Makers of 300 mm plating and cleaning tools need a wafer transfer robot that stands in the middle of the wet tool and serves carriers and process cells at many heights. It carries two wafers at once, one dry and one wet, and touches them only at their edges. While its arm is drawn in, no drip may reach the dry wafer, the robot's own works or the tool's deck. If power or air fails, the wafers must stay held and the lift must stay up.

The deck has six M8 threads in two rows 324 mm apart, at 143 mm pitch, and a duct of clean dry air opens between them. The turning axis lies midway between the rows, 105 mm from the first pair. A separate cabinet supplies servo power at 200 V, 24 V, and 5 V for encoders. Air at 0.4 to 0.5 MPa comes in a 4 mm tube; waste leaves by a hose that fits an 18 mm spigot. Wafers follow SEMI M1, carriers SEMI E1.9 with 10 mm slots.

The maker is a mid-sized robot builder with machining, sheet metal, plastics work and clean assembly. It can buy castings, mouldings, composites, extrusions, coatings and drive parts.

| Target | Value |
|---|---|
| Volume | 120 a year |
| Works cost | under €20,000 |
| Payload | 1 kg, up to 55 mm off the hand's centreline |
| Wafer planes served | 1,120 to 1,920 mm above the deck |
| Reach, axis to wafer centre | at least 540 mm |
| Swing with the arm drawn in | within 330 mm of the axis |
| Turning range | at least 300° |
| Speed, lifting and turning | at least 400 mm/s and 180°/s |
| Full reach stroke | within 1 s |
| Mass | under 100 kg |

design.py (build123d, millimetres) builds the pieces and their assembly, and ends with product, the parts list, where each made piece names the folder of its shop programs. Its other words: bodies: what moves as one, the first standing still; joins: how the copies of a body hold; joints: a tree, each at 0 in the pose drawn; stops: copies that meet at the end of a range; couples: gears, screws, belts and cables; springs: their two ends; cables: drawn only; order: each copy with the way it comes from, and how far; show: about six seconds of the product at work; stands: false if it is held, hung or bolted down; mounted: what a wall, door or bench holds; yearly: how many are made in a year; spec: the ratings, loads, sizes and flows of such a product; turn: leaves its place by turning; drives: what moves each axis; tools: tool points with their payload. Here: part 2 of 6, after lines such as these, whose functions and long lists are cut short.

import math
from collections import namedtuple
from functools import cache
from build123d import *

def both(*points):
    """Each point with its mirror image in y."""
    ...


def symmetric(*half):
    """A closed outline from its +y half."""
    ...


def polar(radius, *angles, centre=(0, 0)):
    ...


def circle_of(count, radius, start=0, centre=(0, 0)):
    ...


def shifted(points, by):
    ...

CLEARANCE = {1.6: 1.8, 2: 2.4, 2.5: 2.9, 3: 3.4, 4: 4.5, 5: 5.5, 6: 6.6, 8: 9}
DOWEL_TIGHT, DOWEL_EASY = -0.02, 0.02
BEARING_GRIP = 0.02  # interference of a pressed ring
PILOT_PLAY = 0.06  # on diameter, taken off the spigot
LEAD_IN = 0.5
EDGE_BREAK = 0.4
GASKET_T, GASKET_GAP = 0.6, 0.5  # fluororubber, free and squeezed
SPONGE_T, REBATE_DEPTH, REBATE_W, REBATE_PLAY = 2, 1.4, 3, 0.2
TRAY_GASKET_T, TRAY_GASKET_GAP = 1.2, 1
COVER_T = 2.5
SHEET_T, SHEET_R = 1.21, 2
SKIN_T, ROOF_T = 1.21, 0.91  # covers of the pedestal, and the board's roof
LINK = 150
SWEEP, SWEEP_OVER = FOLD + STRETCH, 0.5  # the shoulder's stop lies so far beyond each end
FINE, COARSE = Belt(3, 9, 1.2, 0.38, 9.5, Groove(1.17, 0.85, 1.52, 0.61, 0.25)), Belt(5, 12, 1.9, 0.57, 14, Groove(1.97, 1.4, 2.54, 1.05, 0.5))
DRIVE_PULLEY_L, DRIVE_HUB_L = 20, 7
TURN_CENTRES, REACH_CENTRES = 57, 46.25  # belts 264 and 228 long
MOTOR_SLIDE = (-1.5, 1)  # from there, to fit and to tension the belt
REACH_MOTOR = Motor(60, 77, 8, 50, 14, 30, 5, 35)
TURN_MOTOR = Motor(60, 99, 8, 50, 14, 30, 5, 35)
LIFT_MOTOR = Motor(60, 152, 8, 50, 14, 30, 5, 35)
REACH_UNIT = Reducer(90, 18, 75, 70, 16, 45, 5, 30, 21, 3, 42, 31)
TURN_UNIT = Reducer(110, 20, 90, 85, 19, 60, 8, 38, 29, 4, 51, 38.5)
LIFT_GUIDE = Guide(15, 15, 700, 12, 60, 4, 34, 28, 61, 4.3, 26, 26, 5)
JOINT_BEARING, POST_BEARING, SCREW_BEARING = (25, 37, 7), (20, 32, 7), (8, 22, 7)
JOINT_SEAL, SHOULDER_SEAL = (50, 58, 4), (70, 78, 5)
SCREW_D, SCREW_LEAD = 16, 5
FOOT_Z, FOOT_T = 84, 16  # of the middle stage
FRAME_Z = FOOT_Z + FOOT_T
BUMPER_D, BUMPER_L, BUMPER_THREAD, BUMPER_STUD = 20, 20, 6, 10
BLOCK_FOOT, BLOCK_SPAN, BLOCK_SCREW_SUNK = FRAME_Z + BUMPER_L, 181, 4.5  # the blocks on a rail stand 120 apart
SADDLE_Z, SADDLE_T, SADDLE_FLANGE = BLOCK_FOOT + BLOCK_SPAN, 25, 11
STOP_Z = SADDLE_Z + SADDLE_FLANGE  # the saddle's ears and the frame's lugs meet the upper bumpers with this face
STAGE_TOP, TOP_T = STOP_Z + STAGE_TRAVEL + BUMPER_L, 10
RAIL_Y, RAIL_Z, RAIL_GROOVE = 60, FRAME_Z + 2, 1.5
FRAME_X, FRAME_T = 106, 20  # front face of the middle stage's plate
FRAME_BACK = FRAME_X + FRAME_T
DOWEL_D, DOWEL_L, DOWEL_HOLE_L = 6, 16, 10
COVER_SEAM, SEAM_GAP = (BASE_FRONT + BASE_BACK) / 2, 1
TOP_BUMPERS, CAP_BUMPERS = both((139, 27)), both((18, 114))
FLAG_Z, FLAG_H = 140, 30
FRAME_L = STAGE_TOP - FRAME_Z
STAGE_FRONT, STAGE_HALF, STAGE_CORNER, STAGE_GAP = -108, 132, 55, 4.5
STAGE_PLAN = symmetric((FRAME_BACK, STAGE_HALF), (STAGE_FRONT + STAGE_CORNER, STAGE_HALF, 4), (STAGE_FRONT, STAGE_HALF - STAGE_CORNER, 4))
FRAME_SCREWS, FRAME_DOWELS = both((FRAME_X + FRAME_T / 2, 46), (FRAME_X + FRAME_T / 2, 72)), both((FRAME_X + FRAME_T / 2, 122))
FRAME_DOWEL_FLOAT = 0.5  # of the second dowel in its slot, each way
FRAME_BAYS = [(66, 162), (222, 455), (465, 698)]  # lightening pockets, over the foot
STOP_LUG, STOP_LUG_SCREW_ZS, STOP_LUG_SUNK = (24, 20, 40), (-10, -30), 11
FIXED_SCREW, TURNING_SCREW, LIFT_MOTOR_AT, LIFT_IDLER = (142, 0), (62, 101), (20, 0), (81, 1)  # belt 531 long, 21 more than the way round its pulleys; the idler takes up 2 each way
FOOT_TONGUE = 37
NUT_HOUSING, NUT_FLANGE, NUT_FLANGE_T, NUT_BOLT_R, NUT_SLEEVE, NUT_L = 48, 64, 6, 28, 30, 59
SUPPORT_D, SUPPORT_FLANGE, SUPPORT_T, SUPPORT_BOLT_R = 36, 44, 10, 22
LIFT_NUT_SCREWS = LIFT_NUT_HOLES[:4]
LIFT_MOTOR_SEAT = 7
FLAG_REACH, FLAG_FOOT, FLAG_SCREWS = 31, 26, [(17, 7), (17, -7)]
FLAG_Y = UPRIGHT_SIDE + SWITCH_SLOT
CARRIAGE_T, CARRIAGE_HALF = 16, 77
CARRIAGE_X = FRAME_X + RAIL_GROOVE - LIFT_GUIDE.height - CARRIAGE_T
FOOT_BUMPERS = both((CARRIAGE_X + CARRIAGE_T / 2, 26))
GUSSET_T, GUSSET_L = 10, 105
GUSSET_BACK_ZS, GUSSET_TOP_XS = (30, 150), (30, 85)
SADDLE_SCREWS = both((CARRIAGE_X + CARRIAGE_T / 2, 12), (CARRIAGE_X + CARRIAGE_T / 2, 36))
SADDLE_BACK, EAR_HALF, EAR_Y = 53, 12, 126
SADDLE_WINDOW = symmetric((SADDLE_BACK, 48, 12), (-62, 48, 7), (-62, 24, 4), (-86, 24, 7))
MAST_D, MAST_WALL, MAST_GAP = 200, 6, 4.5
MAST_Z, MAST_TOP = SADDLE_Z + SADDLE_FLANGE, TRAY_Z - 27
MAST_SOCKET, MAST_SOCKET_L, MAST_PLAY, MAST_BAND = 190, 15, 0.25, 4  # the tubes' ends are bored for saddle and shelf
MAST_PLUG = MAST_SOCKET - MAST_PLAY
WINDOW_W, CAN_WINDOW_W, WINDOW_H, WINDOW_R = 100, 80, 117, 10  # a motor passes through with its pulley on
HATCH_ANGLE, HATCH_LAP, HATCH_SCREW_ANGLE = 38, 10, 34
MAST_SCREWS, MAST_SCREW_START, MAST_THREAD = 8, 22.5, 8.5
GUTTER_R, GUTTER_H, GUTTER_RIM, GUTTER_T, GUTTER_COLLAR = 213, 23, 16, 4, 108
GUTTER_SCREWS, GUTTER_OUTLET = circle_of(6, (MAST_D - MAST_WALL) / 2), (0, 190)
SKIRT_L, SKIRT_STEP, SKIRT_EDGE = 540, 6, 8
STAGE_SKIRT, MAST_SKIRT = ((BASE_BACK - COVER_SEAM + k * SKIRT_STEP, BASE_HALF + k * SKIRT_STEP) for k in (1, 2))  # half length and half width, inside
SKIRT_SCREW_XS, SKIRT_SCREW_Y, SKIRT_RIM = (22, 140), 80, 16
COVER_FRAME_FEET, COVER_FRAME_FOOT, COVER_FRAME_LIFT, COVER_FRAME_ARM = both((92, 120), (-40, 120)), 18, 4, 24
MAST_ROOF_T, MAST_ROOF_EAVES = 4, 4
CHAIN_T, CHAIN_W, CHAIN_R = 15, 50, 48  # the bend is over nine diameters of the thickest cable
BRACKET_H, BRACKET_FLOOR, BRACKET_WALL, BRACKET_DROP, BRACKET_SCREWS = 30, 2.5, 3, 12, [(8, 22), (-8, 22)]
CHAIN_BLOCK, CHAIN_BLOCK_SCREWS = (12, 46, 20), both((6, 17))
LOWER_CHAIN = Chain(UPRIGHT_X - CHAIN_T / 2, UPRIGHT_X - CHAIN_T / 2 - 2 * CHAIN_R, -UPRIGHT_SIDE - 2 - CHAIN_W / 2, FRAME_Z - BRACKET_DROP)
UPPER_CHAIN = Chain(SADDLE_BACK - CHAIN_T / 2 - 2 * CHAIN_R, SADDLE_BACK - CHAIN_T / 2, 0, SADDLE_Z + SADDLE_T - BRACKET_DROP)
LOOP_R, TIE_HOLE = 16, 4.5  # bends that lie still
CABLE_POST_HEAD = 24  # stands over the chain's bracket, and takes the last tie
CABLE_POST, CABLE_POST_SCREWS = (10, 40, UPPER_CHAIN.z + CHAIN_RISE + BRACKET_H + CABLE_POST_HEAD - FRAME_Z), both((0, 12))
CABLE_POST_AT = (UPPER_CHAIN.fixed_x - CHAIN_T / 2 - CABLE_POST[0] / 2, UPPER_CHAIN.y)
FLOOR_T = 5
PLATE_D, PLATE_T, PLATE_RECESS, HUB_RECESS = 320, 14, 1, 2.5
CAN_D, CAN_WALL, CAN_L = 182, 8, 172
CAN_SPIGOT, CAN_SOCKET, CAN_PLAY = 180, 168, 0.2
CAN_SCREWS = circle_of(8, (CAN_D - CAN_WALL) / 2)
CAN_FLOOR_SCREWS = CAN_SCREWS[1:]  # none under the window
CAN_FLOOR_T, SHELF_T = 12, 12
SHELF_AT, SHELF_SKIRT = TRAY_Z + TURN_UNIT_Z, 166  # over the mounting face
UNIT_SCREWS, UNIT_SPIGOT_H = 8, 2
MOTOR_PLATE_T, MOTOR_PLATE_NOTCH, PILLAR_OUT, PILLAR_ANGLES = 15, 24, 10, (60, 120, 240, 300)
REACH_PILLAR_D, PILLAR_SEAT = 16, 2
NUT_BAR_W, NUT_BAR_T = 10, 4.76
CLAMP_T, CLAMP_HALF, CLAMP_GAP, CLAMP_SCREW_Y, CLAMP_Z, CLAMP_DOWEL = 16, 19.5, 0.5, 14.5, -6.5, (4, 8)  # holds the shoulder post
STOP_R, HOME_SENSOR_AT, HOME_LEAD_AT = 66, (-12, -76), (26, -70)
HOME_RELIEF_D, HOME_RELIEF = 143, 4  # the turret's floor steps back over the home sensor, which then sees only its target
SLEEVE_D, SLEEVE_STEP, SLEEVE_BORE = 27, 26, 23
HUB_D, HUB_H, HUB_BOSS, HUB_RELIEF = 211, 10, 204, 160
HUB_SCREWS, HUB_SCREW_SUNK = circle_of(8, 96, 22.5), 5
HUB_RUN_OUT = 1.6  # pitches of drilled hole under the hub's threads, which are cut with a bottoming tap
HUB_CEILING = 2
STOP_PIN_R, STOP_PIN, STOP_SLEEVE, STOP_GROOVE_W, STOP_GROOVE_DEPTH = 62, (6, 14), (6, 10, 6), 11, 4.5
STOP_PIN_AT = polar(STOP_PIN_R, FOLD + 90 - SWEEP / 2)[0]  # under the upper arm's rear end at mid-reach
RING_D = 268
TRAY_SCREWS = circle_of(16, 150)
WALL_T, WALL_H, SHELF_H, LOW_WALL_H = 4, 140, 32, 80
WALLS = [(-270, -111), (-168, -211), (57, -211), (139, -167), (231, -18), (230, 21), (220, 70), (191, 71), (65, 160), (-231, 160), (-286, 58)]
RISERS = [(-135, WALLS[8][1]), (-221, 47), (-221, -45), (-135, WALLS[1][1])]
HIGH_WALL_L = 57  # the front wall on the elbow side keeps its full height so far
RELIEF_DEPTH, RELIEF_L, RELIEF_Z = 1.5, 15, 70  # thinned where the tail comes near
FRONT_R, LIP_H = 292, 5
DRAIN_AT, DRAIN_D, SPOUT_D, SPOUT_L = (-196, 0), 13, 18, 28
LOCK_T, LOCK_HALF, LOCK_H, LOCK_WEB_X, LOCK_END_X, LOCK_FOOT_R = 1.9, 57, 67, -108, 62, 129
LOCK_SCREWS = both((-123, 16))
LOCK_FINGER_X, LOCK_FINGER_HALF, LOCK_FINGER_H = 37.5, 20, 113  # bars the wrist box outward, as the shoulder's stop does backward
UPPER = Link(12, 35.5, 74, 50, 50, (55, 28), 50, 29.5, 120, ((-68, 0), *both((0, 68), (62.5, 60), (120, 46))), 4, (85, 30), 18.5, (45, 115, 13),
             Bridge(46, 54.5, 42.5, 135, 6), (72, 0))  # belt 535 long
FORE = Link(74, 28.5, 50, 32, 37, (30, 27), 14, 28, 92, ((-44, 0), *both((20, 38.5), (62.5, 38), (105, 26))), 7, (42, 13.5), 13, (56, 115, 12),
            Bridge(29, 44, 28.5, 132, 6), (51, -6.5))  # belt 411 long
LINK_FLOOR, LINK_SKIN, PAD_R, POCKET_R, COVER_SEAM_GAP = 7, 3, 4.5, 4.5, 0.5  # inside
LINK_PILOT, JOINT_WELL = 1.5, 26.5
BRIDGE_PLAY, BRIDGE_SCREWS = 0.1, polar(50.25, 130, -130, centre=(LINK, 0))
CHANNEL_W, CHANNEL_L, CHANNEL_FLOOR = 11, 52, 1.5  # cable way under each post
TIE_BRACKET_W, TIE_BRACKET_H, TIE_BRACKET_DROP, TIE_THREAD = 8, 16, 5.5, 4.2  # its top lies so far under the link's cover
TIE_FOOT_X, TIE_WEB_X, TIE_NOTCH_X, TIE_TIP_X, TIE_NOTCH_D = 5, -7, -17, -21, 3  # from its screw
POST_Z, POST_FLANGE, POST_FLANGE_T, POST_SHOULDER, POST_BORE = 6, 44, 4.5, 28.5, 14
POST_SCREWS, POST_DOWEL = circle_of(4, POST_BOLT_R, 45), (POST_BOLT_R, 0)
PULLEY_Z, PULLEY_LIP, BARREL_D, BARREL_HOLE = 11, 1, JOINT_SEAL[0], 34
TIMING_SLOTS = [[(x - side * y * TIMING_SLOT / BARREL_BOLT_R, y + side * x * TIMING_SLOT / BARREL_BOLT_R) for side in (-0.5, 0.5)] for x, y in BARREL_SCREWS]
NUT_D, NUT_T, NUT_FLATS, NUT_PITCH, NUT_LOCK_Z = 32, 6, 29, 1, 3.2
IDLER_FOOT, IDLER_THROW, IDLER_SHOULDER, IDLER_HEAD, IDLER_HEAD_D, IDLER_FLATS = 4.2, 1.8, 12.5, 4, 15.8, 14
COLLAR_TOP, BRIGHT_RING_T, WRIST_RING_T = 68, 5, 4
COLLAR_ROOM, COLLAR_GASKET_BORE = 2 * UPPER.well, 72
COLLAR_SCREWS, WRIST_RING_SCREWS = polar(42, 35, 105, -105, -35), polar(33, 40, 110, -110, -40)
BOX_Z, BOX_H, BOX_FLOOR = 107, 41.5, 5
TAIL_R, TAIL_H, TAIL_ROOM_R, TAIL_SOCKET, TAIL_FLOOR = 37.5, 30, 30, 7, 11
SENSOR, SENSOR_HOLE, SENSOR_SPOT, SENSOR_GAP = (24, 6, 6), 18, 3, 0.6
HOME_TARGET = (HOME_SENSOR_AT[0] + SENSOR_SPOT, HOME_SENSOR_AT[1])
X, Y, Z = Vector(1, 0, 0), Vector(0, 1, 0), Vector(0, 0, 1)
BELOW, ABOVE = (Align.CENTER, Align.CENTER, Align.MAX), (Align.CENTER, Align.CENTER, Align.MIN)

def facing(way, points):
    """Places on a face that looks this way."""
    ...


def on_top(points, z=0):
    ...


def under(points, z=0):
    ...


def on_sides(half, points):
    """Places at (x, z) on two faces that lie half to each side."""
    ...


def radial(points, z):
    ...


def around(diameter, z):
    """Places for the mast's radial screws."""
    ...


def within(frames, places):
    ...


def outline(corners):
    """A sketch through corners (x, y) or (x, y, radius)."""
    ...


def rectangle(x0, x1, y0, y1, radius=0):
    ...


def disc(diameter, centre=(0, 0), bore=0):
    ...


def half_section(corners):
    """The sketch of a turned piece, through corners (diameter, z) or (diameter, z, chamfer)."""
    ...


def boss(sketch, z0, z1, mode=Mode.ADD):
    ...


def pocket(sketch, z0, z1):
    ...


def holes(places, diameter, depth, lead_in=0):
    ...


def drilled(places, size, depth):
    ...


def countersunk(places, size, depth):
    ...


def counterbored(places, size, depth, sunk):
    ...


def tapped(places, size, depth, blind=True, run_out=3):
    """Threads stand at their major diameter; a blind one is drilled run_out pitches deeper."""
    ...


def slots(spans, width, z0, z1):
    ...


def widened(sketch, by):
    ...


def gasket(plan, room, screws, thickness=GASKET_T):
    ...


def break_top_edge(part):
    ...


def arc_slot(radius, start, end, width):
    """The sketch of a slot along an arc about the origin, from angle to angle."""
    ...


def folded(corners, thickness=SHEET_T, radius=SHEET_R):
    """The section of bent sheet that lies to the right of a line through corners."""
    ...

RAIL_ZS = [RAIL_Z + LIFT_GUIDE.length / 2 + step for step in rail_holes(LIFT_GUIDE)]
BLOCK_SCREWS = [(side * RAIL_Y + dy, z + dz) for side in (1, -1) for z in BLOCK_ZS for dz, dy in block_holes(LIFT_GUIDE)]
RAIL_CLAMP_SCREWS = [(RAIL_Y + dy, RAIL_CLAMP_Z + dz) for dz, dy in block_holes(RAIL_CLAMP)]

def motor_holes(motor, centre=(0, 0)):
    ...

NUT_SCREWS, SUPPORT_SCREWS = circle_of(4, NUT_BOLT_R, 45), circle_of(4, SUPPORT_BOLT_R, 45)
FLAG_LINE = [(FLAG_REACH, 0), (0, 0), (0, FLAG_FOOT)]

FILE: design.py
LOWER_CHAIN_BLOCK, UPPER_CHAIN_BLOCK = ((chain.moving_x + CHAIN_T / 2, chain.y) for chain in (LOWER_CHAIN, UPPER_CHAIN))  # the middle of each one's face
STOP_LUG_SCREWS = [(y, STOP_Z + z) for _, y in TOP_BUMPERS for z in STOP_LUG_SCREW_ZS]


def frame_dowel_seats(thickness):
    """A hole and a slot take the two dowels that are pressed into each end of the frame."""
    near, (x, y) = FRAME_DOWELS
    holes(on_top([near], thickness), DOWEL_D + DOWEL_EASY, thickness)
    slots([((x, y - FRAME_DOWEL_FLOAT), (x, y + FRAME_DOWEL_FLOAT))], DOWEL_D + PILOT_PLAY, 0, thickness)


def make_stage_foot():
    with BuildPart() as foot:
        tongue = FIXED_SCREW[0] + FOOT_TONGUE
        boss(outline(symmetric((tongue, FOOT_TONGUE, 25), (FRAME_BACK, FOOT_TONGUE, 6.5), *STAGE_PLAN[:3])), 0, FOOT_T)
        seat = LIFT_MOTOR.square / 2 + 3
        pocket(Pos(*LIFT_MOTOR_AT) * rectangle(-seat, seat, -seat, seat, 7), LIFT_MOTOR_SEAT, FOOT_T)
        holes(on_top([LIFT_MOTOR_AT], LIFT_MOTOR_SEAT), LIFT_MOTOR.pilot + PILOT_PLAY, LIFT_MOTOR_SEAT, LEAD_IN)
        tapped(on_top(motor_holes(LIFT_MOTOR, LIFT_MOTOR_AT), LIFT_MOTOR_SEAT), 5, LIFT_MOTOR_SEAT, blind=False)
        holes(on_top([FIXED_SCREW], FOOT_T), NUT_HOUSING + PILOT_PLAY, FOOT_T, LEAD_IN)
        holes(on_top([TURNING_SCREW], FOOT_T), SUPPORT_D + PILOT_PLAY, FOOT_T, LEAD_IN)
        tapped(on_top([*shifted(NUT_SCREWS, FIXED_SCREW), *shifted(SUPPORT_SCREWS, TURNING_SCREW), *shifted(CHAIN_BLOCK_SCREWS, LOWER_CHAIN_BLOCK)], FOOT_T), 4, 11.5)
        tapped(on_top(FOOT_BUMPERS, FOOT_T), BUMPER_THREAD, FOOT_T, blind=False)
        counterbored(under(FRAME_SCREWS), 6, FOOT_T, 7)
        frame_dowel_seats(FOOT_T)
        tapped(under(shifted([LIFT_IDLER], (IDLER_THROW, 0))), 4, 8)
        counterbored(under(shifted(CABLE_POST_SCREWS, CABLE_POST_AT)), 5, FOOT_T, 6)
        face = LOWER_CHAIN_BLOCK[0]  # the lower chain hangs through a notch
        pocket(rectangle(face - CHAIN_T - 4, face, -STAGE_HALF - 10, LOWER_CHAIN.y + CHAIN_W / 2 + 7, 6), 0, FOOT_T)
    return foot.part


def make_stage_frame():
    """The plate that rides on the lower rails and carries the upper ones; origin under its front face."""
    with BuildPart() as frame:
        boss(rectangle(0, FRAME_T, -STAGE_HALF, STAGE_HALF), 0, FRAME_L)
        for y in (RAIL_Y, -RAIL_Y):
            pocket(rectangle(0, RAIL_GROOVE, y - LIFT_GUIDE.rail_w / 2 - 0.03, y + LIFT_GUIDE.rail_w / 2 + 0.03), 0, FRAME_L)
        for low, high in FRAME_BAYS:
            extrude(Plane.YZ * rectangle(-38, 38, low, high, 10), amount=FRAME_T - 5, dir=X, mode=Mode.SUBTRACT)
        extrude(Plane.YZ * outline([(-35, -1), (35, -1), (35, 50, 10), (-35, 50, 10)]), amount=FRAME_T, dir=X, mode=Mode.SUBTRACT)  # round the rotary nut
        tapped(facing(-X, [(RAIL_GROOVE, side * RAIL_Y, z - FRAME_Z) for side in (1, -1) for z in RAIL_ZS]), 4, 9)
        counterbored(facing(-X, [(0, y, z - FRAME_Z) for y, z in BLOCK_SCREWS + RAIL_CLAMP_SCREWS]), 4, FRAME_T, BLOCK_SCREW_SUNK)
        ends = shifted(FRAME_SCREWS, (-FRAME_X, 0))
        tapped(under(ends) + on_top(ends, FRAME_L), 6, 14)
        pins = shifted(FRAME_DOWELS, (-FRAME_X, 0))
        holes(under(pins) + on_top(pins, FRAME_L), DOWEL_D + DOWEL_TIGHT, DOWEL_HOLE_L)
        tapped(facing(X, [(FRAME_T, y, z - FRAME_Z) for y, z in STOP_LUG_SCREWS]), 6, 14)
        tapped(facing(X, [(FRAME_T, FLAG_Y + y, FLAG_Z + z - FRAME_Z) for y, z in FLAG_SCREWS]), 3, 7)
    return frame.part


def make_stop_lug():
    """On the frame's back; meets a bumper under the top plate. Origin on its top, at the frame."""
    long, wide, high = STOP_LUG
    with BuildPart() as lug:
        boss(rectangle(0, long, -wide / 2, wide / 2), -high, 0)
        counterbored(facing(X, [(long, 0, z) for z in STOP_LUG_SCREW_ZS]), 6, long, STOP_LUG_SUNK)
    return lug.part


def make_stage_cap():
    with BuildPart() as cap:
        boss(outline(STAGE_PLAN), 0, TOP_T)
        holes(on_top([(0, 0)], TOP_T), MAST_D + 2 * MAST_GAP, TOP_T)
        counterbored(on_top(FRAME_SCREWS, TOP_T), 6, TOP_T, 6)
        holes(under([TURNING_SCREW]), SCREW_BEARING[1] - BEARING_GRIP, SCREW_BEARING[2] + 1, LEAD_IN)  # floating bearing 608
        frame_dowel_seats(TOP_T)
        tapped(on_top(CAP_BUMPERS, TOP_T), BUMPER_THREAD, TOP_T, blind=False)
        tapped(on_top(COVER_FRAME_FEET, TOP_T), 4, TOP_T, blind=False)
    return cap.part


def skirt_line(size):
    """The rear half of a hanging cover, about the middle of the column; turned round, it is the front half."""
    long, wide = size
    return [(SEAM_GAP / 2, -wide), (long, -wide), (long, wide), (SEAM_GAP / 2, wide)]


def skirt_screws(size, out, z, turns=(0, 180)):
    """Places round the top edge of a hanging cover, so far outside its inner face."""
    long, wide = size
    half = on_sides(wide + out, [(x, z) for x in SKIRT_SCREW_XS]) + facing(X, both((long + out, SKIRT_SCREW_Y, z)))
    return within([Rot(0, 0, turn) for turn in turns], half)


def skirt_plan(size, out, corner):
    long, wide = (half + out for half in size)
    return rectangle(COVER_SEAM - long, COVER_SEAM + long, -wide, wide, corner)


def skirt(size):
    """Origin at the height of its top edge."""
    with BuildPart() as cover:
        boss(folded(skirt_line(size), SKIN_T), -SKIRT_L, 0)
        drilled(skirt_screws(size, SKIN_T, -SKIRT_EDGE / 2, turns=[0]), 3, SKIN_T)
    return cover.part


def make_cover_frame():
    """Stands on the stage's cap, clear of the top plate, and carries the stage's cover; origin under its feet."""
    low, high = COVER_FRAME_LIFT, COVER_FRAME_LIFT + SKIRT_EDGE
    with BuildPart() as frame:
        with BuildSketch(Plane.XY.offset(low)) as plan:
            add(skirt_plan(STAGE_SKIRT, 0, 4))
            add(skirt_plan(STAGE_SKIRT, -SKIRT_RIM, 8), mode=Mode.SUBTRACT)
            for x, y in COVER_FRAME_FEET:
                SlotCenterPoint((x, y + math.copysign(COVER_FRAME_ARM / 2 - 1, y)), (x, y), COVER_FRAME_ARM)
            fillet(sharp_corners(plan, outward=False), 6)
        extrude(amount=SKIRT_EDGE)
        for foot in COVER_FRAME_FEET:
            boss(disc(COVER_FRAME_FOOT, foot), 0, low)
        drilled(on_top(COVER_FRAME_FEET, high), 4, high)
        tapped(within(Pos(COVER_SEAM, 0), skirt_screws(STAGE_SKIRT, 0, high - SKIRT_EDGE / 2)), 3, 8)
    return frame.part


def make_stage_cover():
    return skirt(STAGE_SKIRT)


def make_switch_flag():
    with BuildPart() as flag:
        boss(folded(FLAG_LINE), -FLAG_H / 2, FLAG_H / 2)
        drilled(facing(X, [(SHEET_T, y + SHEET_T / 2, z) for y, z in FLAG_SCREWS]), 3, SHEET_T)
    return flag.part


def make_cable_post():
    """Stands on the foot and reaches into the mast; the harness is tied up its front, and the upper chain hangs from its back. Its foot is milled square, for the saddle passes close."""
    thick, wide, high = CABLE_POST
    neck = high - CABLE_POST_HEAD
    with BuildPart() as post:
        Box(thick, wide, high, align=ABOVE)
        tapped(under(CABLE_POST_SCREWS), 5, 12)
        tapped(facing(X, [(thick / 2, y, neck - BRACKET_H + z) for y, z in BRACKET_SCREWS]), 3, thick, blind=False)
        holes(facing(X, [(thick / 2, 0, z) for z in (neck + CABLE_POST_HEAD / 2, *[neck - 80 * k for k in range(1, 5)])]), TIE_HOLE, thick)
    return post.part


def make_chain_block():
    """Holds a chain's moving end; origin under the middle of its face."""
    thick, wide, high = CHAIN_BLOCK
    with BuildPart() as block:
        boss(rectangle(0, thick, -wide / 2, wide / 2), 0, high)
        drilled(on_top(CHAIN_BLOCK_SCREWS, high), 4, high)
        tapped(facing(-X, [(0, y, z - BRACKET_DROP) for y, z in BRACKET_SCREWS]), 3, 7.5)
    return block.part


# ======== Carriage and mast

GUSSET_TOP_SCREWS = both(*[(CARRIAGE_X - x, RAIL_Y) for x in GUSSET_TOP_XS])
GUSSET_BACK_SCREWS = [(side * RAIL_Y, z) for side in (1, -1) for z in GUSSET_BACK_ZS]
MAST_SCREW_ZS = ((MAST_Z + SADDLE_Z + SADDLE_T) / 2, SHELF_AT - MAST_BAND - SHELF_T / 2, SHELF_AT + SHELF_T / 2)
MAST_L, HEAD_L = SHELF_AT - MAST_BAND - MAST_Z, MAST_TOP - SHELF_AT
MAST_WINDOW_Z, HEAD_WINDOW_Z, CAN_WINDOW_Z = MAST_L - WINDOW_H - 26, 37, 6  # lower edges, each in its tube


def make_carriage_plate():
    with BuildPart() as plate:
        boss(rectangle(0, CARRIAGE_T, -CARRIAGE_HALF - 2, CARRIAGE_HALF + 2), 0, BLOCK_SPAN)
        extrude(Plane.YZ * rectangle(-30, 30, 25, BLOCK_SPAN - 35, 12), amount=CARRIAGE_T, dir=X, mode=Mode.SUBTRACT)
        counterbored(facing(-X, [(0, y, z - BLOCK_FOOT) for y, z in BLOCK_SCREWS + RAIL_CLAMP_SCREWS]), 4, CARRIAGE_T, BLOCK_SCREW_SUNK)
        counterbored(facing(X, [(CARRIAGE_T, y, z) for y, z in GUSSET_BACK_SCREWS]), 5, CARRIAGE_T, 6)
        tapped(on_top(shifted(SADDLE_SCREWS, (-CARRIAGE_X, 0)), BLOCK_SPAN), 5, 13)
    return plate.part


def make_gusset():
    """Origin 10 below its lower rear corner."""
    with BuildPart() as gusset:
        plan = [(0, 10), (0, BLOCK_SPAN), (-GUSSET_L, BLOCK_SPAN), (-GUSSET_L, BLOCK_SPAN - 20, 6), (-20, 10, 6)]
        extrude(Plane.XZ * outline(plan), amount=GUSSET_T / 2, both=True)
        tapped(facing(X, [(0, 0, z) for z in GUSSET_BACK_ZS]), 5, 13)
        tapped(on_top([(-x, 0) for x in GUSSET_TOP_XS], BLOCK_SPAN), 5, 13)
    return gusset.part


def make_saddle():
    """Carries the mast. One ear rests on the ball nut, which floats on its screws and is tightened last, with the carriage run to the top; both ears meet the cap's bumpers."""
    with BuildPart() as saddle:
        with BuildSketch() as flange:
            Circle(MAST_D / 2)
            ear = CAP_BUMPERS[0][0]
            add(rectangle(ear - EAR_HALF, TURNING_SCREW[0] + 26, 0, EAR_Y, 10))
            add(rectangle(ear - EAR_HALF, ear + EAR_HALF, -EAR_Y, 0, 10))
            fillet([v for v in flange.vertices() if abs(Vector(v).length - MAST_D / 2) < 1e-6 and abs(v.Y) > 1], 7)
        extrude(amount=SADDLE_FLANGE)
        boss(disc(MAST_PLUG), SADDLE_FLANGE, SADDLE_T)
        break_top_edge(saddle)
        pocket(outline(SADDLE_WINDOW), 0, SADDLE_T)
        counterbored(on_top([*SADDLE_SCREWS, *GUSSET_TOP_SCREWS], SADDLE_T), 5, SADDLE_T, 6)
        holes(on_top([TURNING_SCREW], SADDLE_FLANGE), SCREW_D + 2, SADDLE_FLANGE)
        tapped(on_top(shifted(LIFT_NUT_SCREWS, TURNING_SCREW), SADDLE_FLANGE), 5, SADDLE_FLANGE, blind=False)
        tapped(around(MAST_PLUG, MAST_SCREW_ZS[0] - SADDLE_Z), 4, MAST_THREAD)
        tapped(on_top(shifted(CHAIN_BLOCK_SCREWS, UPPER_CHAIN_BLOCK), SADDLE_T), 4, 11.5)
    return saddle.part


def window(width, z):
    extrude(Plane.YZ * rectangle(-width / 2, width / 2, z, z + WINDOW_H, WINDOW_R), amount=MAST_D, dir=X, mode=Mode.SUBTRACT)


def hatch_screws(diameter, z):
    """Places beside a window whose lower edge lies at z."""
    return [place for rise in (0, WINDOW_H) for place in radial(polar(diameter / 2, HATCH_SCREW_ANGLE, -HATCH_SCREW_ANGLE), z + rise)]


def mast_tube(length, top, screw_zs, window_z):
    """A tube with a bored foot and a window; top: the section of its bore at the upper end."""
    bore = MAST_D - 2 * MAST_WALL
    with BuildPart() as tube:
        revolve(half_section([(bore, MAST_SOCKET_L), (MAST_SOCKET, MAST_SOCKET_L), (MAST_SOCKET, 0, LEAD_IN), (MAST_D, 0, LEAD_IN), (MAST_D, length, LEAD_IN), *top]))
        window(WINDOW_W, window_z)
        tapped(hatch_screws(MAST_D, window_z), 3, MAST_WALL + 1, blind=False)
        for z in screw_zs:
            countersunk(around(MAST_D, z), 4, MAST_WALL)
    return tube.part


def make_mast():
    """From saddle to turn shelf."""
    socket = [(MAST_SOCKET, MAST_L, LEAD_IN), (MAST_SOCKET, MAST_L - MAST_SOCKET_L), (MAST_D - 2 * MAST_WALL, MAST_L - MAST_SOCKET_L)]
    return mast_tube(MAST_L, socket, [z - MAST_Z for z in MAST_SCREW_ZS[:2]], MAST_WINDOW_Z)


def make_mast_head():
    """Stands on the turn shelf round the turret, and carries the gutter."""
    with BuildPart() as head:
        add(mast_tube(HEAD_L, [(MAST_D - 2 * MAST_WALL, HEAD_L, LEAD_IN)], [MAST_SCREW_ZS[2] - SHELF_AT], HEAD_WINDOW_Z))
        tapped(on_top(GUTTER_SCREWS, HEAD_L), 3, 8)
    return head.part


def make_hatch():
    """With the lift raised, its rails clamped and the mast's cover off, it opens the way to a motor, which drops out of its plate with the pulley on, and to its belt."""
    with BuildPart() as hatch:
        with BuildSketch():
            add(disc(MAST_D + 2 * SHEET_T, bore=MAST_D))
            add(outline([(0, 0), *polar(MAST_D, -HATCH_ANGLE, HATCH_ANGLE)]), mode=Mode.INTERSECT)
        extrude(amount=WINDOW_H + 2 * HATCH_LAP)
        drilled(hatch_screws(MAST_D + 2 * SHEET_T, HATCH_LAP), 3, 2 * SHEET_T)
    return hatch.part


def make_mast_roof():
    """Welded under the gutter; the mast's cover hangs from its rim, under the eaves. Origin under the eaves."""
    with BuildPart() as roof:
        boss(skirt_plan(MAST_SKIRT, MAST_ROOF_EAVES, 6), 0, MAST_ROOF_T)
        boss(skirt_plan(MAST_SKIRT, 0, 4), -SKIRT_EDGE, 0)
        pocket(skirt_plan(MAST_SKIRT, -SKIRT_RIM, 10), -SKIRT_EDGE, 0)
        holes(under([(0, 0)]), MAST_D + 2, MAST_ROOF_T)
        tapped(within(Pos(COVER_SEAM, 0), skirt_screws(MAST_SKIRT, 0, -SKIRT_EDGE / 2)), 3, 10)
    return roof.part


def make_mast_cover():
    return skirt(MAST_SKIRT)


def make_gutter():
    """Hangs on the mast's rim, under the circle that the tray's spout runs through; its own spout takes the tool's coiled drain hose."""
    with BuildPart() as gutter:
        boss(disc(2 * GUTTER_R), 0, GUTTER_RIM)
        pocket(disc(2 * (GUTTER_R - GUTTER_T)), GUTTER_T, GUTTER_RIM)
        boss(disc(2 * GUTTER_COLLAR), 0, GUTTER_H)
        holes(under([(0, 0)]), MAST_D + 2, GUTTER_H - GUTTER_T, LEAD_IN)
        holes(under([(0, 0)]), CAN_D + 3, GUTTER_H)
        countersunk(on_top(GUTTER_SCREWS, GUTTER_H), 3, GUTTER_T)
        holes(on_top([GUTTER_OUTLET], GUTTER_T), DRAIN_D, GUTTER_T)
    return gutter.part


# ======== Turn and reach drives

SLEEVE_SCREW_X = -SLEEVE_STEP / 2 - 10
CLAMP_SCREWS = both((-CLAMP_T, CLAMP_SCREW_Y, CLAMP_Z))


def pillars(unit):
    return polar(unit.flange / 2 + PILLAR_OUT, *PILLAR_ANGLES)


def pillar_length(unit):
    return unit.flange_h + unit.cover_h + DRIVE_PULLEY_L + 2


def motor_seat(motor):
    """What is left of the motor plate under the pulley."""
    return motor.shaft_l - DRIVE_PULLEY_L


def flange_holes(unit):
    return circle_of(UNIT_SCREWS, unit.flange_r, 180 / UNIT_SCREWS)


def output_holes(unit):
    return circle_of(UNIT_SCREWS, unit.output_r, 180 / UNIT_SCREWS)


def motor_plate(unit, motor, centres, notch_x):
    """Hangs under a reducer on four pillars and holds the motor in slots; notch_x: where it ends between the two pillars away from the motor."""
    x, y = (v + 11 for v in pillars(unit)[0])
    half = motor.square / 2 + 1.5
    plan = symmetric((centres + half, half, 6), (x, half, 6), (x, y, 9), (-x, y, 9), (-x, MOTOR_PLATE_NOTCH, 6), (notch_x, MOTOR_PLATE_NOTCH, 4.2))
    with BuildPart() as plate:
        boss(outline(plan), -MOTOR_PLATE_T, 0)
        pocket(rectangle(centres + MOTOR_SLIDE[0] - half, centres + half + 10, -half - 1.5, half + 1.5, 4.5), -MOTOR_PLATE_T, -motor_seat(motor))
        for points, width in (([(0, 0)], motor.pilot + 0.1), (motor_holes(motor), CLEARANCE[motor.screw])):
            slots(zip(*[shifted(points, (centres + end, 0)) for end in MOTOR_SLIDE]), width, -MOTOR_PLATE_T, 0)
    return plate.part


def make_turn_motor_plate():
    """Also holds the cable sleeve."""
    with BuildPart() as plate:
        add(motor_plate(TURN_UNIT, TURN_MOTOR, TURN_CENTRES, SLEEVE_SCREW_X))
        holes(on_top([(0, 0)]), SLEEVE_STEP + PILOT_PLAY, MOTOR_PLATE_T, LEAD_IN)
        drilled(on_top(pillars(TURN_UNIT)), 4, MOTOR_PLATE_T)
        tapped(facing(-X, [(SLEEVE_SCREW_X, 0, -MOTOR_PLATE_T / 2)]), 5, 11, blind=False)
    return plate.part


def make_reach_motor_plate():
    """One half of the clamp that holds the shoulder post; the pillars' seats centre it under the reducer."""
    with BuildPart() as plate:
        add(motor_plate(REACH_UNIT, REACH_MOTOR, REACH_CENTRES, 0))
        holes(on_top([(0, 0)]), POST_BEARING[0], MOTOR_PLATE_T)
        holes(on_top(pillars(REACH_UNIT)), REACH_PILLAR_D + PILOT_PLAY, PILLAR_SEAT, 0.3)
        drilled(on_top(pillars(REACH_UNIT)), 5, MOTOR_PLATE_T)
        tapped(facing(-X, [(0, y, z) for _, y, z in CLAMP_SCREWS]), 5, 10.2)
    return plate.part


def make_post_clamp():
    """Two screws draw it onto the shoulder post, which then holds over 50 N m; its dowel clocks the post."""
    with BuildPart() as clamp:
        boss(rectangle(-CLAMP_T, -CLAMP_GAP, -CLAMP_HALF, CLAMP_HALF), -MOTOR_PLATE_T, 0)
        holes(on_top([(0, 0)]), POST_BEARING[0], MOTOR_PLATE_T)
        drilled(facing(-X, CLAMP_SCREWS), 5, CLAMP_T)
        holes(facing(-X, [(-CLAMP_T, 0, CLAMP_Z)]), CLAMP_DOWEL[0] + DOWEL_TIGHT, CLAMP_T)
    return clamp.part


def make_reach_pillar():
    """Stands in a seat at each end; origin at its foot."""
    length = pillar_length(REACH_UNIT) + 2 * PILLAR_SEAT
    with BuildPart() as pillar:
        revolve(half_section([(CLEARANCE[5], 0), (REACH_PILLAR_D, 0, 0.3), (REACH_PILLAR_D, length, 0.3), (CLEARANCE[5], length)]))
    return pillar.part

def make_nut_bar():
    """Lies on a motor plate and takes two of the motor's screws, so that they need no spanner; origin on the motor's axis."""
    with BuildPart() as bar:
        boss(arc_slot(TURN_MOTOR.bolt_r, 45, 135, NUT_BAR_W), 0, NUT_BAR_T)
        tapped(on_top(motor_holes(TURN_MOTOR)[:2], NUT_BAR_T), TURN_MOTOR.screw, NUT_BAR_T, blind=False)
    return bar.part


def make_turn_shelf():
    """Carries the turn unit, and joins the mast's two tubes."""
    bore, foot = TURN_UNIT.pilot + PILOT_PLAY, -MAST_BAND - SHELF_T
    with BuildPart() as shelf:
        revolve(half_section([(bore, 0, LEAD_IN), (SHELF_SKIRT, 0), (SHELF_SKIRT, foot, LEAD_IN), (MAST_PLUG, foot, LEAD_IN), (MAST_PLUG, -MAST_BAND), (MAST_D, -MAST_BAND),
                              (MAST_D, 0), (MAST_PLUG, 0), (MAST_PLUG, SHELF_T, LEAD_IN), (bore, SHELF_T, LEAD_IN)]))
        tapped(on_top([*flange_holes(TURN_UNIT), *pillars(TURN_UNIT)], SHELF_T), 4, SHELF_T, blind=False)
        tapped(on_top([(STOP_R, 0)], SHELF_T), 6, SHELF_T, blind=False)
        tapped(on_top(shifted([HOME_SENSOR_AT], (SENSOR_HOLE, 0)), SHELF_T), 2, 6)
        holes(on_top([HOME_LEAD_AT], SHELF_T), 12.5, SHELF_T)  # for the sensor's lead
        for z in MAST_SCREW_ZS[1:]:
            tapped(around(MAST_PLUG, z - SHELF_AT), 4, MAST_THREAD)
    return shelf.part


SLEEVE_L = MOTOR_PLATE_T + pillar_length(TURN_UNIT) + TURN_UNIT.output_h + CAN_FLOOR_T


def make_cable_sleeve():
    """Keeps the harness off the turn unit's fast shaft."""
    with BuildPart() as sleeve:
        revolve(half_section([(SLEEVE_BORE, 0, LEAD_IN), (SLEEVE_STEP, 0, LEAD_IN), (SLEEVE_STEP, MOTOR_PLATE_T), (SLEEVE_D, MOTOR_PLATE_T),
                              (SLEEVE_D, SLEEVE_L, LEAD_IN), (SLEEVE_BORE, SLEEVE_L, LEAD_IN)]))
    return sleeve.part


def make_turret_floor():
    plug, top, seat = CAN_SOCKET - CAN_PLAY, CAN_FLOOR_T + 2, TURN_UNIT.spigot + PILOT_PLAY
    with BuildPart() as floor:
        revolve(half_section([(seat, 0, LEAD_IN), (HOME_RELIEF_D, 0, LEAD_IN), (HOME_RELIEF_D, HOME_RELIEF), (CAN_D, HOME_RELIEF, LEAD_IN), (CAN_D, CAN_FLOOR_T),
                              (plug, CAN_FLOOR_T), (plug, top, LEAD_IN), (SLEEVE_D + 3, top, 1), (SLEEVE_D + 3, UNIT_SPIGOT_H + 1), (seat, UNIT_SPIGOT_H + 1)]))
        counterbored(on_top(output_holes(TURN_UNIT), top), 4, top, 5)
        countersunk(under(CAN_FLOOR_SCREWS, HOME_RELIEF), 3, CAN_FLOOR_T - HOME_RELIEF)
        tapped(under([(-STOP_R, 0)]), 6, top, blind=False)
        tapped(under([HOME_TARGET], HOME_RELIEF), 8, top - HOME_RELIEF, blind=False)  # a steel set screw, which the home sensor finds
    return floor.part


def make_turret_can():
    bore = CAN_D - 2 * CAN_WALL
    with BuildPart() as can:
        revolve(half_section([(bore, 3), (CAN_SOCKET, 3), (CAN_SOCKET, 0, 0.3), (CAN_D, 0, LEAD_IN), (CAN_D, CAN_L - 2), (CAN_SPIGOT - CAN_PLAY, CAN_L - 2),
                              (CAN_SPIGOT - CAN_PLAY, CAN_L, 0.3), (bore, CAN_L, LEAD_IN)]))
        window(CAN_WINDOW_W, CAN_WINDOW_Z)
        tapped(under(CAN_FLOOR_SCREWS) + on_top(CAN_SCREWS, CAN_L), 3, 7)
    return can.part


def make_turn_plate():
    """The threads under tray and hub are blind, so that no water runs through them."""
    low, high = PLATE_RECESS, PLATE_T - HUB_RECESS
    with BuildPart() as plate:
        boss(disc(PLATE_D), 0, PLATE_T)
        holes(on_top([(0, 0)], PLATE_T), HUB_BOSS + 2 * PILOT_PLAY, HUB_RECESS)
        holes(under([(0, 0)]), CAN_SPIGOT, PLATE_RECESS)
        holes(under([(0, 0)], low), REACH_UNIT.pilot + PILOT_PLAY, high - low, LEAD_IN)
        countersunk(on_top(CAN_SCREWS, high), 3, high)
        holes(under(pillars(REACH_UNIT), low), REACH_PILLAR_D + PILOT_PLAY, PILLAR_SEAT, 0.3)
        for points, size in ((flange_holes(REACH_UNIT), 3), (pillars(REACH_UNIT), 5)):
            tapped(on_top(points, high), size, high, blind=False)
        tapped(on_top([*TRAY_SCREWS, *LOCK_SCREWS], PLATE_T), 4, 7.5)
        tapped(on_top(HUB_SCREWS, high), 5, 7.8, run_out=HUB_RUN_OUT)
    return plate.part


def make_tray_gasket():
    """Seals the seams between hub, ring and tray floor."""
    return gasket(disc(PLATE_D), disc(HUB_BOSS + 0.6), [([*TRAY_SCREWS, *LOCK_SCREWS], 4)], TRAY_GASKET_T)


def make_hub_gasket():
    return gasket(disc(HUB_BOSS - 0.4), disc(HUB_RELIEF), [(HUB_SCREWS, 5)], TRAY_GASKET_T)


# ======== Hub, tray and shipping lock

def make_hub():
    foot, (_, seal_d, seal_w) = -FLOOR_T - HUB_RECESS, SHOULDER_SEAL
    with BuildPart() as hub:
        revolve(half_section([(HUB_RELIEF, foot), (HUB_BOSS, foot, LEAD_IN), (HUB_BOSS, 0), (HUB_D, 0), (HUB_D, HUB_H, 1), (seal_d, HUB_H, LEAD_IN),
                              (seal_d, HUB_H - seal_w), (seal_d - 4, HUB_H - seal_w), (seal_d - 4, HUB_CEILING), (HUB_RELIEF, HUB_CEILING)]))
        counterbored(on_top(HUB_SCREWS, HUB_H), 5, HUB_H - foot, HUB_SCREW_SUNK)
        holes(on_top([STOP_PIN_AT], HUB_H), STOP_PIN[0] + DOWEL_TIGHT, HUB_H - HUB_CEILING)
    return hub.part


def make_white_ring():
    with BuildPart() as ring:
        boss(disc(RING_D, bore=HUB_BOSS + 0.6), 0, FLOOR_T)
        drilled(on_top(LOCK_SCREWS, FLOOR_T), 4, FLOOR_T)
    return ring.part


def make_tray_floor():
    with BuildPart() as floor:
        boss(outline([*WALLS[2:9], *RISERS]), 0, FLOOR_T)
        holes(on_top([(0, 0)], FLOOR_T), RING_D + 1, FLOOR_T)
        holes(on_top([DRAIN_AT], FLOOR_T), DRAIN_D, FLOOR_T)
        drilled(on_top(TRAY_SCREWS, FLOOR_T), 4, FLOOR_T)
    return floor.part


def shelf_plan():
    with BuildSketch() as plan:
        with BuildLine():
            Polyline(*WALLS[:2], *RISERS[::-1], *WALLS[-2:])
            ThreePointArc(WALLS[-1], (-FRONT_R, 0), WALLS[0])
        make_face()
    return plan.sketch


def make_tray_shelf():
    with BuildPart() as shelf:
        boss(shelf_plan(), 0, FLOOR_T)
    return shelf.part


def make_tray_lip():
    with BuildPart() as lip:
        with BuildSketch():
            add(shelf_plan())
            Circle(FRONT_R - WALL_T, mode=Mode.SUBTRACT)
        extrude(amount=LIP_H)
    return lip.part


def make_spout():
    with BuildPart() as spout:
        boss(disc(SPOUT_D, bore=DRAIN_D), -SPOUT_L, 0)
    return spout.part


def heading(a, b):
    return math.degrees(math.atan2(b[1] - a[1], b[0] - a[0]))


def panel_sizes(line, k):
    """Length of panel k's inner face, and the mitres at its start and end. Risers end flat against the side walls."""
    ways = [heading(a, b) for a, b in zip(line, line[1:])]
    turns = [((b - a + 180) % 360 - 180) / 2 for a, b in zip(ways, ways[1:])]
    ends = (ways[0] + 90, -90 - ways[-1]) if line is RISERS else (0, 0)
    mitres = [ends[0], *turns, ends[1]]
    return math.dist(line[k], line[k + 1]), mitres[k], mitres[k + 1]


def panel_place(line, k):
    return Pos(*line[k]) * Rot(0, 0, heading(line[k], line[k + 1]))


def panel(line, k, z0, z1, notch=None, relief=None):
    """A mitred strip of the tray, its inner face on y = 0. notch: (x0, x1, z0, z1) cut through; relief: (x0, x1) thinned."""
    length, start, end = panel_sizes(line, k)
    before, after = (WALL_T * math.tan(math.radians(m)) for m in (start, end))
    with BuildPart() as strip:
        boss(outline([(0, 0), (-before, -WALL_T), (length + after, -WALL_T), (length, 0)]), z0, z1)
        if notch:
            extrude(Plane.XZ * rectangle(*notch, 3.5), amount=WALL_T, dir=-Y, mode=Mode.SUBTRACT)
        if relief:
            extrude(Plane.XZ * rectangle(*relief, RELIEF_Z, z1 + 10, 3.5), amount=RELIEF_DEPTH, dir=-Y, mode=Mode.SUBTRACT)
    return strip.part


SHELF_Z = SHELF_H - FLOOR_T


def make_front_right_wall():
    return panel(WALLS, 0, SHELF_Z, WALL_H, notch=(-10, panel_sizes(WALLS, 0)[0] - HIGH_WALL_L, LOW_WALL_H, WALL_H + 10))


def make_right_wall():
    return panel(WALLS, 1, -FLOOR_T, WALL_H, notch=(-10, RISERS[-1][0] - WALLS[1][0] - 2 * WALL_T, -20, SHELF_Z))


def make_elbow_wall():
    return panel(WALLS, 2, -FLOOR_T, WALL_H)


def make_forearm_wall():
    length = panel_sizes(WALLS, 3)[0]
    return panel(WALLS, 3, -FLOOR_T, WALL_H, relief=(length - RELIEF_L, length + 10))


def make_tail_wall():
    return panel(WALLS, 4, -FLOOR_T, WALL_H, relief=(-10, panel_sizes(WALLS, 4)[0] + 10))


def make_rear_wall():
    return panel(WALLS, 5, -FLOOR_T, WALL_H)


def make_return_wall():
    return panel(WALLS, 6, -FLOOR_T, WALL_H)


def make_rear_left_wall():
    return panel(WALLS, 7, -FLOOR_T, WALL_H)


def make_left_wall():
    return panel(WALLS, 8, -FLOOR_T, WALL_H, notch=(WALLS[8][0] - RISERS[0][0] + 2 * WALL_T, panel_sizes(WALLS, 8)[0] + 10, -20, SHELF_Z))


def make_front_left_wall():
    return panel(WALLS, 9, SHELF_Z, LOW_WALL_H)


def make_left_riser():
    return panel(RISERS, 0, -FLOOR_T, SHELF_Z)


def make_middle_riser():
    return panel(RISERS, 1, -FLOOR_T, SHELF_Z)


def make_right_riser():
    return panel(RISERS, 2, -FLOOR_T, SHELF_Z)


LOCK_LINE = [(-LOCK_FOOT_R, LOCK_T), (LOCK_WEB_X, LOCK_T), (LOCK_WEB_X, LOCK_H), (LOCK_FINGER_X, LOCK_H), (LOCK_FINGER_X, LOCK_FINGER_H)]


def make_shipping_lock():
    slit = LOCK_FINGER_HALF + 3
    with BuildPart() as lock:
        extrude(Plane.XZ * folded(LOCK_LINE, LOCK_T), amount=LOCK_HALF, both=True)
        with BuildSketch():  # the foot follows the ring
            add(rectangle(-LOCK_FOOT_R - 1, LOCK_WEB_X - SHEET_R - 4, -LOCK_HALF, LOCK_HALF))
            Circle(LOCK_FOOT_R, mode=Mode.SUBTRACT)
        extrude(amount=LOCK_T, mode=Mode.SUBTRACT)
        for side in (1, -1):  # only the finger turns up; the wings beside it run on
            root = LOCK_FINGER_X - SHEET_R - 3
            pocket(rectangle(root, LOCK_END_X, side * LOCK_FINGER_HALF, side * LOCK_HALF), LOCK_H - LOCK_T, LOCK_FINGER_H)
            boss(rectangle(root, LOCK_END_X, side * slit, side * LOCK_HALF), LOCK_H - LOCK_T, LOCK_H)
        drilled(on_top(LOCK_SCREWS, LOCK_T), 4, LOCK_T)
    return lock.part


# ======== Arm

def tapered(root_r, tip_r):
    lean = math.degrees(math.acos((root_r - tip_r) / LINK))
    with BuildSketch() as plan:
        with BuildLine():
            root, tip = polar(root_r, lean, 180, -lean), polar(tip_r, -lean, 0, lean, centre=(LINK, 0))
            ThreePointArc(*root)
            Line(root[2], tip[0])
            ThreePointArc(*tip)
            Line(tip[2], root[0])
        make_face()
    return plan.sketch


def sharp_corners(plan, outward=True):
    """The corners of a sketch in the making that point outward, or inward."""
    face, found = plan.faces()[0], []
    for corner in face.vertices():
        inside = sum(face.is_inside(Vector(corner) + Vector(p)) for p in circle_of(36, 0.2, 3))
        if inside < 17 if outward else inside > 19:
            found.append(corner)
    return found


@cache
def link_plan(link):
    with BuildSketch() as plan:
        add(tapered(link.root_r, link.tip_r))
        if link.boss_r > link.tip_r:
            add(disc(2 * link.boss_r, (LINK, 0)))
            fillet(sharp_corners(plan, outward=False), 8)
    return plan.sketch


@cache
def link_room(link):
    """The hollow of a link"""
    with BuildSketch() as plan:
        add(tapered(*link.room))
        add(rectangle(link.room_end, 2 * LINK, -LINK, LINK), mode=Mode.SUBTRACT)
        add(tapered(link.belt_way, JOINT_WELL))
        add(disc(2 * link.well, (LINK, 0)))
        add(disc(2 * link.idler_room, link.idler))
        offset(amount=-POCKET_R)
        offset(amount=POCKET_R)
    return plan.sketch


def bridge_plan(link, play=0):
    inner, outer, half, end, _ = link.bridge
    with BuildSketch() as plan:
        add(disc(2 * (outer + play), (LINK, 0), bore=2 * (inner - play)))
        add(rectangle(0, end + play, -half - play, half + play), mode=Mode.INTERSECT)
        fillet(sharp_corners(plan), 2 + play)
    return plan.sketch


def padded_screws(link):
    """Cover screws so near the hollow that the gasket runs round them."""
    return [screw for screw in link.cover_screws if link_room(link).distance_to((*screw, 0)) < PAD_R]


def link_rebate(link, less=0):
    """Where a link's gasket lies: round the hollow, and across the bridge"""
    with BuildSketch() as plan:
        add(widened(link_room(link), REBATE_W - less))
        add(bridge_plan(link, BRIDGE_PLAY * (not less)))
        for screw in padded_screws(link):
            add(disc(2 * (PAD_R - less), screw))
    return plan.sketch


def bridge_z(link):
    return link.height - REBATE_DEPTH - link.bridge.thickness


def tie_z(link):
    return link.height - TIE_BRACKET_DROP - TIE_BRACKET_H


def link_body(link, ring_screws, ring_size, ring_thread):
    """The tub of a link, with the seat of the next joint's post."""
    tip = (LINK, 0)
    with BuildPart() as body:
        boss(link_plan(link), 0, link.height)
        pocket(link_room(link), LINK_FLOOR, link.height)
        pocket(link_rebate(link), link.height - REBATE_DEPTH, link.height)
        pocket(bridge_plan(link, BRIDGE_PLAY), bridge_z(link), link.height)
        pocket(rectangle(link.recess[0], link.recess[1], -link.recess[2], link.recess[2], 8), LINK_SKIN, LINK_FLOOR)
        if tie_z(link) > LINK_FLOOR:
            boss(disc(TIE_BRACKET_W, link.tie), LINK_SKIN, tie_z(link))
        tapped(on_top([link.tie], tie_z(link)), 3, TIE_THREAD)
        holes(on_top([tip], LINK_FLOOR), POST_FLANGE + PILOT_PLAY, LINK_FLOOR - POST_Z)
        pocket(rectangle(LINK - CHANNEL_L, LINK + POST_BORE / 2, -CHANNEL_W / 2, CHANNEL_W / 2, 5), CHANNEL_FLOOR, LINK_FLOOR)
        countersunk(under(shifted(POST_SCREWS, tip)), 4, POST_Z)
        holes(on_top(shifted([POST_DOWEL], tip), POST_Z), 3 + DOWEL_TIGHT, POST_Z)
        tapped(on_top(shifted([link.idler], (IDLER_THROW, 0)), LINK_FLOOR), 4, LINK_FLOOR, blind=False)
        tapped(on_top(link.cover_screws, link.height), 3, 7)
        tapped(on_top(shifted(ring_screws, tip), link.height), ring_size, ring_thread)
    return body.part


def make_upper_arm():
    """The hub's stop pin runs in a groove under its rear end."""
    half = SWEEP / 2 + SWEEP_OVER - math.degrees((STOP_GROOVE_W - STOP_SLEEVE[1]) / 2 / STOP_PIN_R)
    with BuildPart() as arm:
        add(link_body(UPPER, COLLAR_SCREWS, 4, 11))
        holes(under([(0, 0)]), SHOULDER_SEAL[0] + PILOT_PLAY, LINK_PILOT, LEAD_IN)
        holes(under([(0, 0)]), POST_FLANGE + 2, LINK_FLOOR)
        pocket(arc_slot(STOP_PIN_R, 180 - half, 180 + half, STOP_GROOVE_W), 0, STOP_GROOVE_DEPTH)
        countersunk(on_top(output_holes(REACH_UNIT), LINK_FLOOR), 3, LINK_FLOOR)
        tapped(on_top(BRIDGE_SCREWS, bridge_z(UPPER)), 3, 5.5)
    return arm.part


def barrel_seat(depth, floor):
    """Where a joint pulley enters the link that it carries: pilot and timing slots."""
    holes(under([(0, 0)]), BARREL_D + PILOT_PLAY, depth, LEAD_IN)
    holes(under([(0, 0)]), BARREL_HOLE, floor)
    slots(TIMING_SLOTS, CLEARANCE[3], 0, floor)


def make_forearm():
    with BuildPart() as arm:
        add(link_body(FORE, WRIST_RING_SCREWS, 3, 9))
        barrel_seat(LINK_PILOT, LINK_FLOOR)
    return arm.part


def make_seam_bridge():
    """Spans the belt's way under the seam between forearm cover and wrist ring, so that both press on an unbroken gasket"""
    with BuildPart() as bridge:
        boss(bridge_plan(FORE), 0, FORE.bridge.thickness)
    return bridge.part


def make_collar_bridge():
    """The same under the seam between upper arm cover and elbow collar"""
    with BuildPart() as bridge:
        boss(bridge_plan(UPPER), 0, UPPER.bridge.thickness)
        countersunk(on_top(BRIDGE_SCREWS, UPPER.bridge.thickness), 3, UPPER.bridge.thickness)
    return bridge.part


TIE_BRACKET_LINE = [(TIE_TIP_X, TIE_BRACKET_H), (TIE_WEB_X, TIE_BRACKET_H), (TIE_WEB_X, SHEET_T), (TIE_FOOT_X, SHEET_T)]


def make_tie_bracket():
    """Stands between a belt's spans; the harness is tied on its notched tongue, which holds it off belt, idler and pulley"""
    with BuildPart() as bracket:
        extrude(Plane.XZ * folded(TIE_BRACKET_LINE), amount=TIE_BRACKET_W / 2, both=True)
        holes(on_top(both((TIE_NOTCH_X, TIE_BRACKET_W / 2)), TIE_BRACKET_H), TIE_NOTCH_D, SHEET_T)
        drilled(on_top([(0, 0)], SHEET_T), 3, SHEET_T)
    return bracket.part


def cover(plan, screws, sunk=True):
    with BuildPart() as plate:
        boss(plan, 0, COVER_T)
        break_top_edge(plate)
        (countersunk if sunk else drilled)(on_top(screws, COVER_T), 3, COVER_T)
    return plate.part


def link_cover(link):
    """Ends short of the next joint, so that it comes off by itself and opens belt and idler."""
    with BuildSketch() as plan:
        add(tapered(link.root_r, link.tip_r))
        add(rectangle(LINK, 2 * LINK, -LINK, LINK), mode=Mode.SUBTRACT)
        add(disc(2 * (link.boss_r + COVER_SEAM_GAP), (LINK, 0)), mode=Mode.SUBTRACT)
        offset(amount=-link.cover_corner)
        offset(amount=link.cover_corner)
    return cover(plan.sketch, link.cover_screws)


def make_upper_arm_cover():
    return link_cover(UPPER)


def make_forearm_cover():
    return link_cover(FORE)


def link_gasket(link):
    with BuildSketch() as rooms:
        add(link_room(link))
        add(bridge_plan(link), mode=Mode.SUBTRACT)
    return gasket(link_rebate(link, REBATE_PLAY), rooms.sketch, [(screws, 3) for screws in [padded_screws(link)] if screws], SPONGE_T)


def make_upper_arm_gasket():
    return link_gasket(UPPER)


def make_forearm_gasket():
    return link_gasket(FORE)


def make_collar_gasket():
    return gasket(disc(2 * UPPER.boss_r), disc(COLLAR_GASKET_BORE), [(COLLAR_SCREWS, 4)])


COLLAR_Z = UPPER.z + UPPER.height
WRIST_RING_Z = FORE.z + FORE.height


def make_elbow_collar():
    outer, height, bore = 2 * UPPER.boss_r, COLLAR_TOP - GASKET_GAP - COLLAR_Z, BARREL_D + 3
    with BuildPart() as collar:
        revolve(half_section([(COLLAR_ROOM, 0), (outer, 0), (outer, height), (bore, height, LEAD_IN), (bore, height - 4), (COLLAR_ROOM, height - 4)]))
        drilled(on_top(COLLAR_SCREWS, height), 4, height)
    return collar.part


def seal_ring(outer, thickness, screws, size):
    with BuildPart() as ring:
        revolve(half_section([(JOINT_SEAL[1], 0), (outer, 0), (outer, thickness, EDGE_BREAK), (JOINT_SEAL[1], thickness, EDGE_BREAK)]))
        countersunk(on_top(screws, thickness), size, thickness)
    return ring.part


def make_elbow_ring():
    return seal_ring(2 * UPPER.boss_r + 1, BRIGHT_RING_T, COLLAR_SCREWS, 4)


def make_wrist_ring():
    return seal_ring(2 * FORE.boss_r, WRIST_RING_T, WRIST_RING_SCREWS, 3)


# ======== Inside the arm's joints

ELBOW_BARREL_L = FORE.z + LINK_PILOT - UPPER.z - PULLEY_Z
WRIST_BARREL_L = BOX_Z + TAIL_SOCKET - FORE.z - PULLEY_Z
ELBOW_POST_L = FORE.z + PULLEY_Z + FINE.face - UPPER.z - POST_Z


def post_thread(barrel):
    """From and to, over the post's foot."""
    seat_end = PULLEY_Z - POST_Z + barrel
    return seat_end - 1, seat_end + NUT_T + 0.5
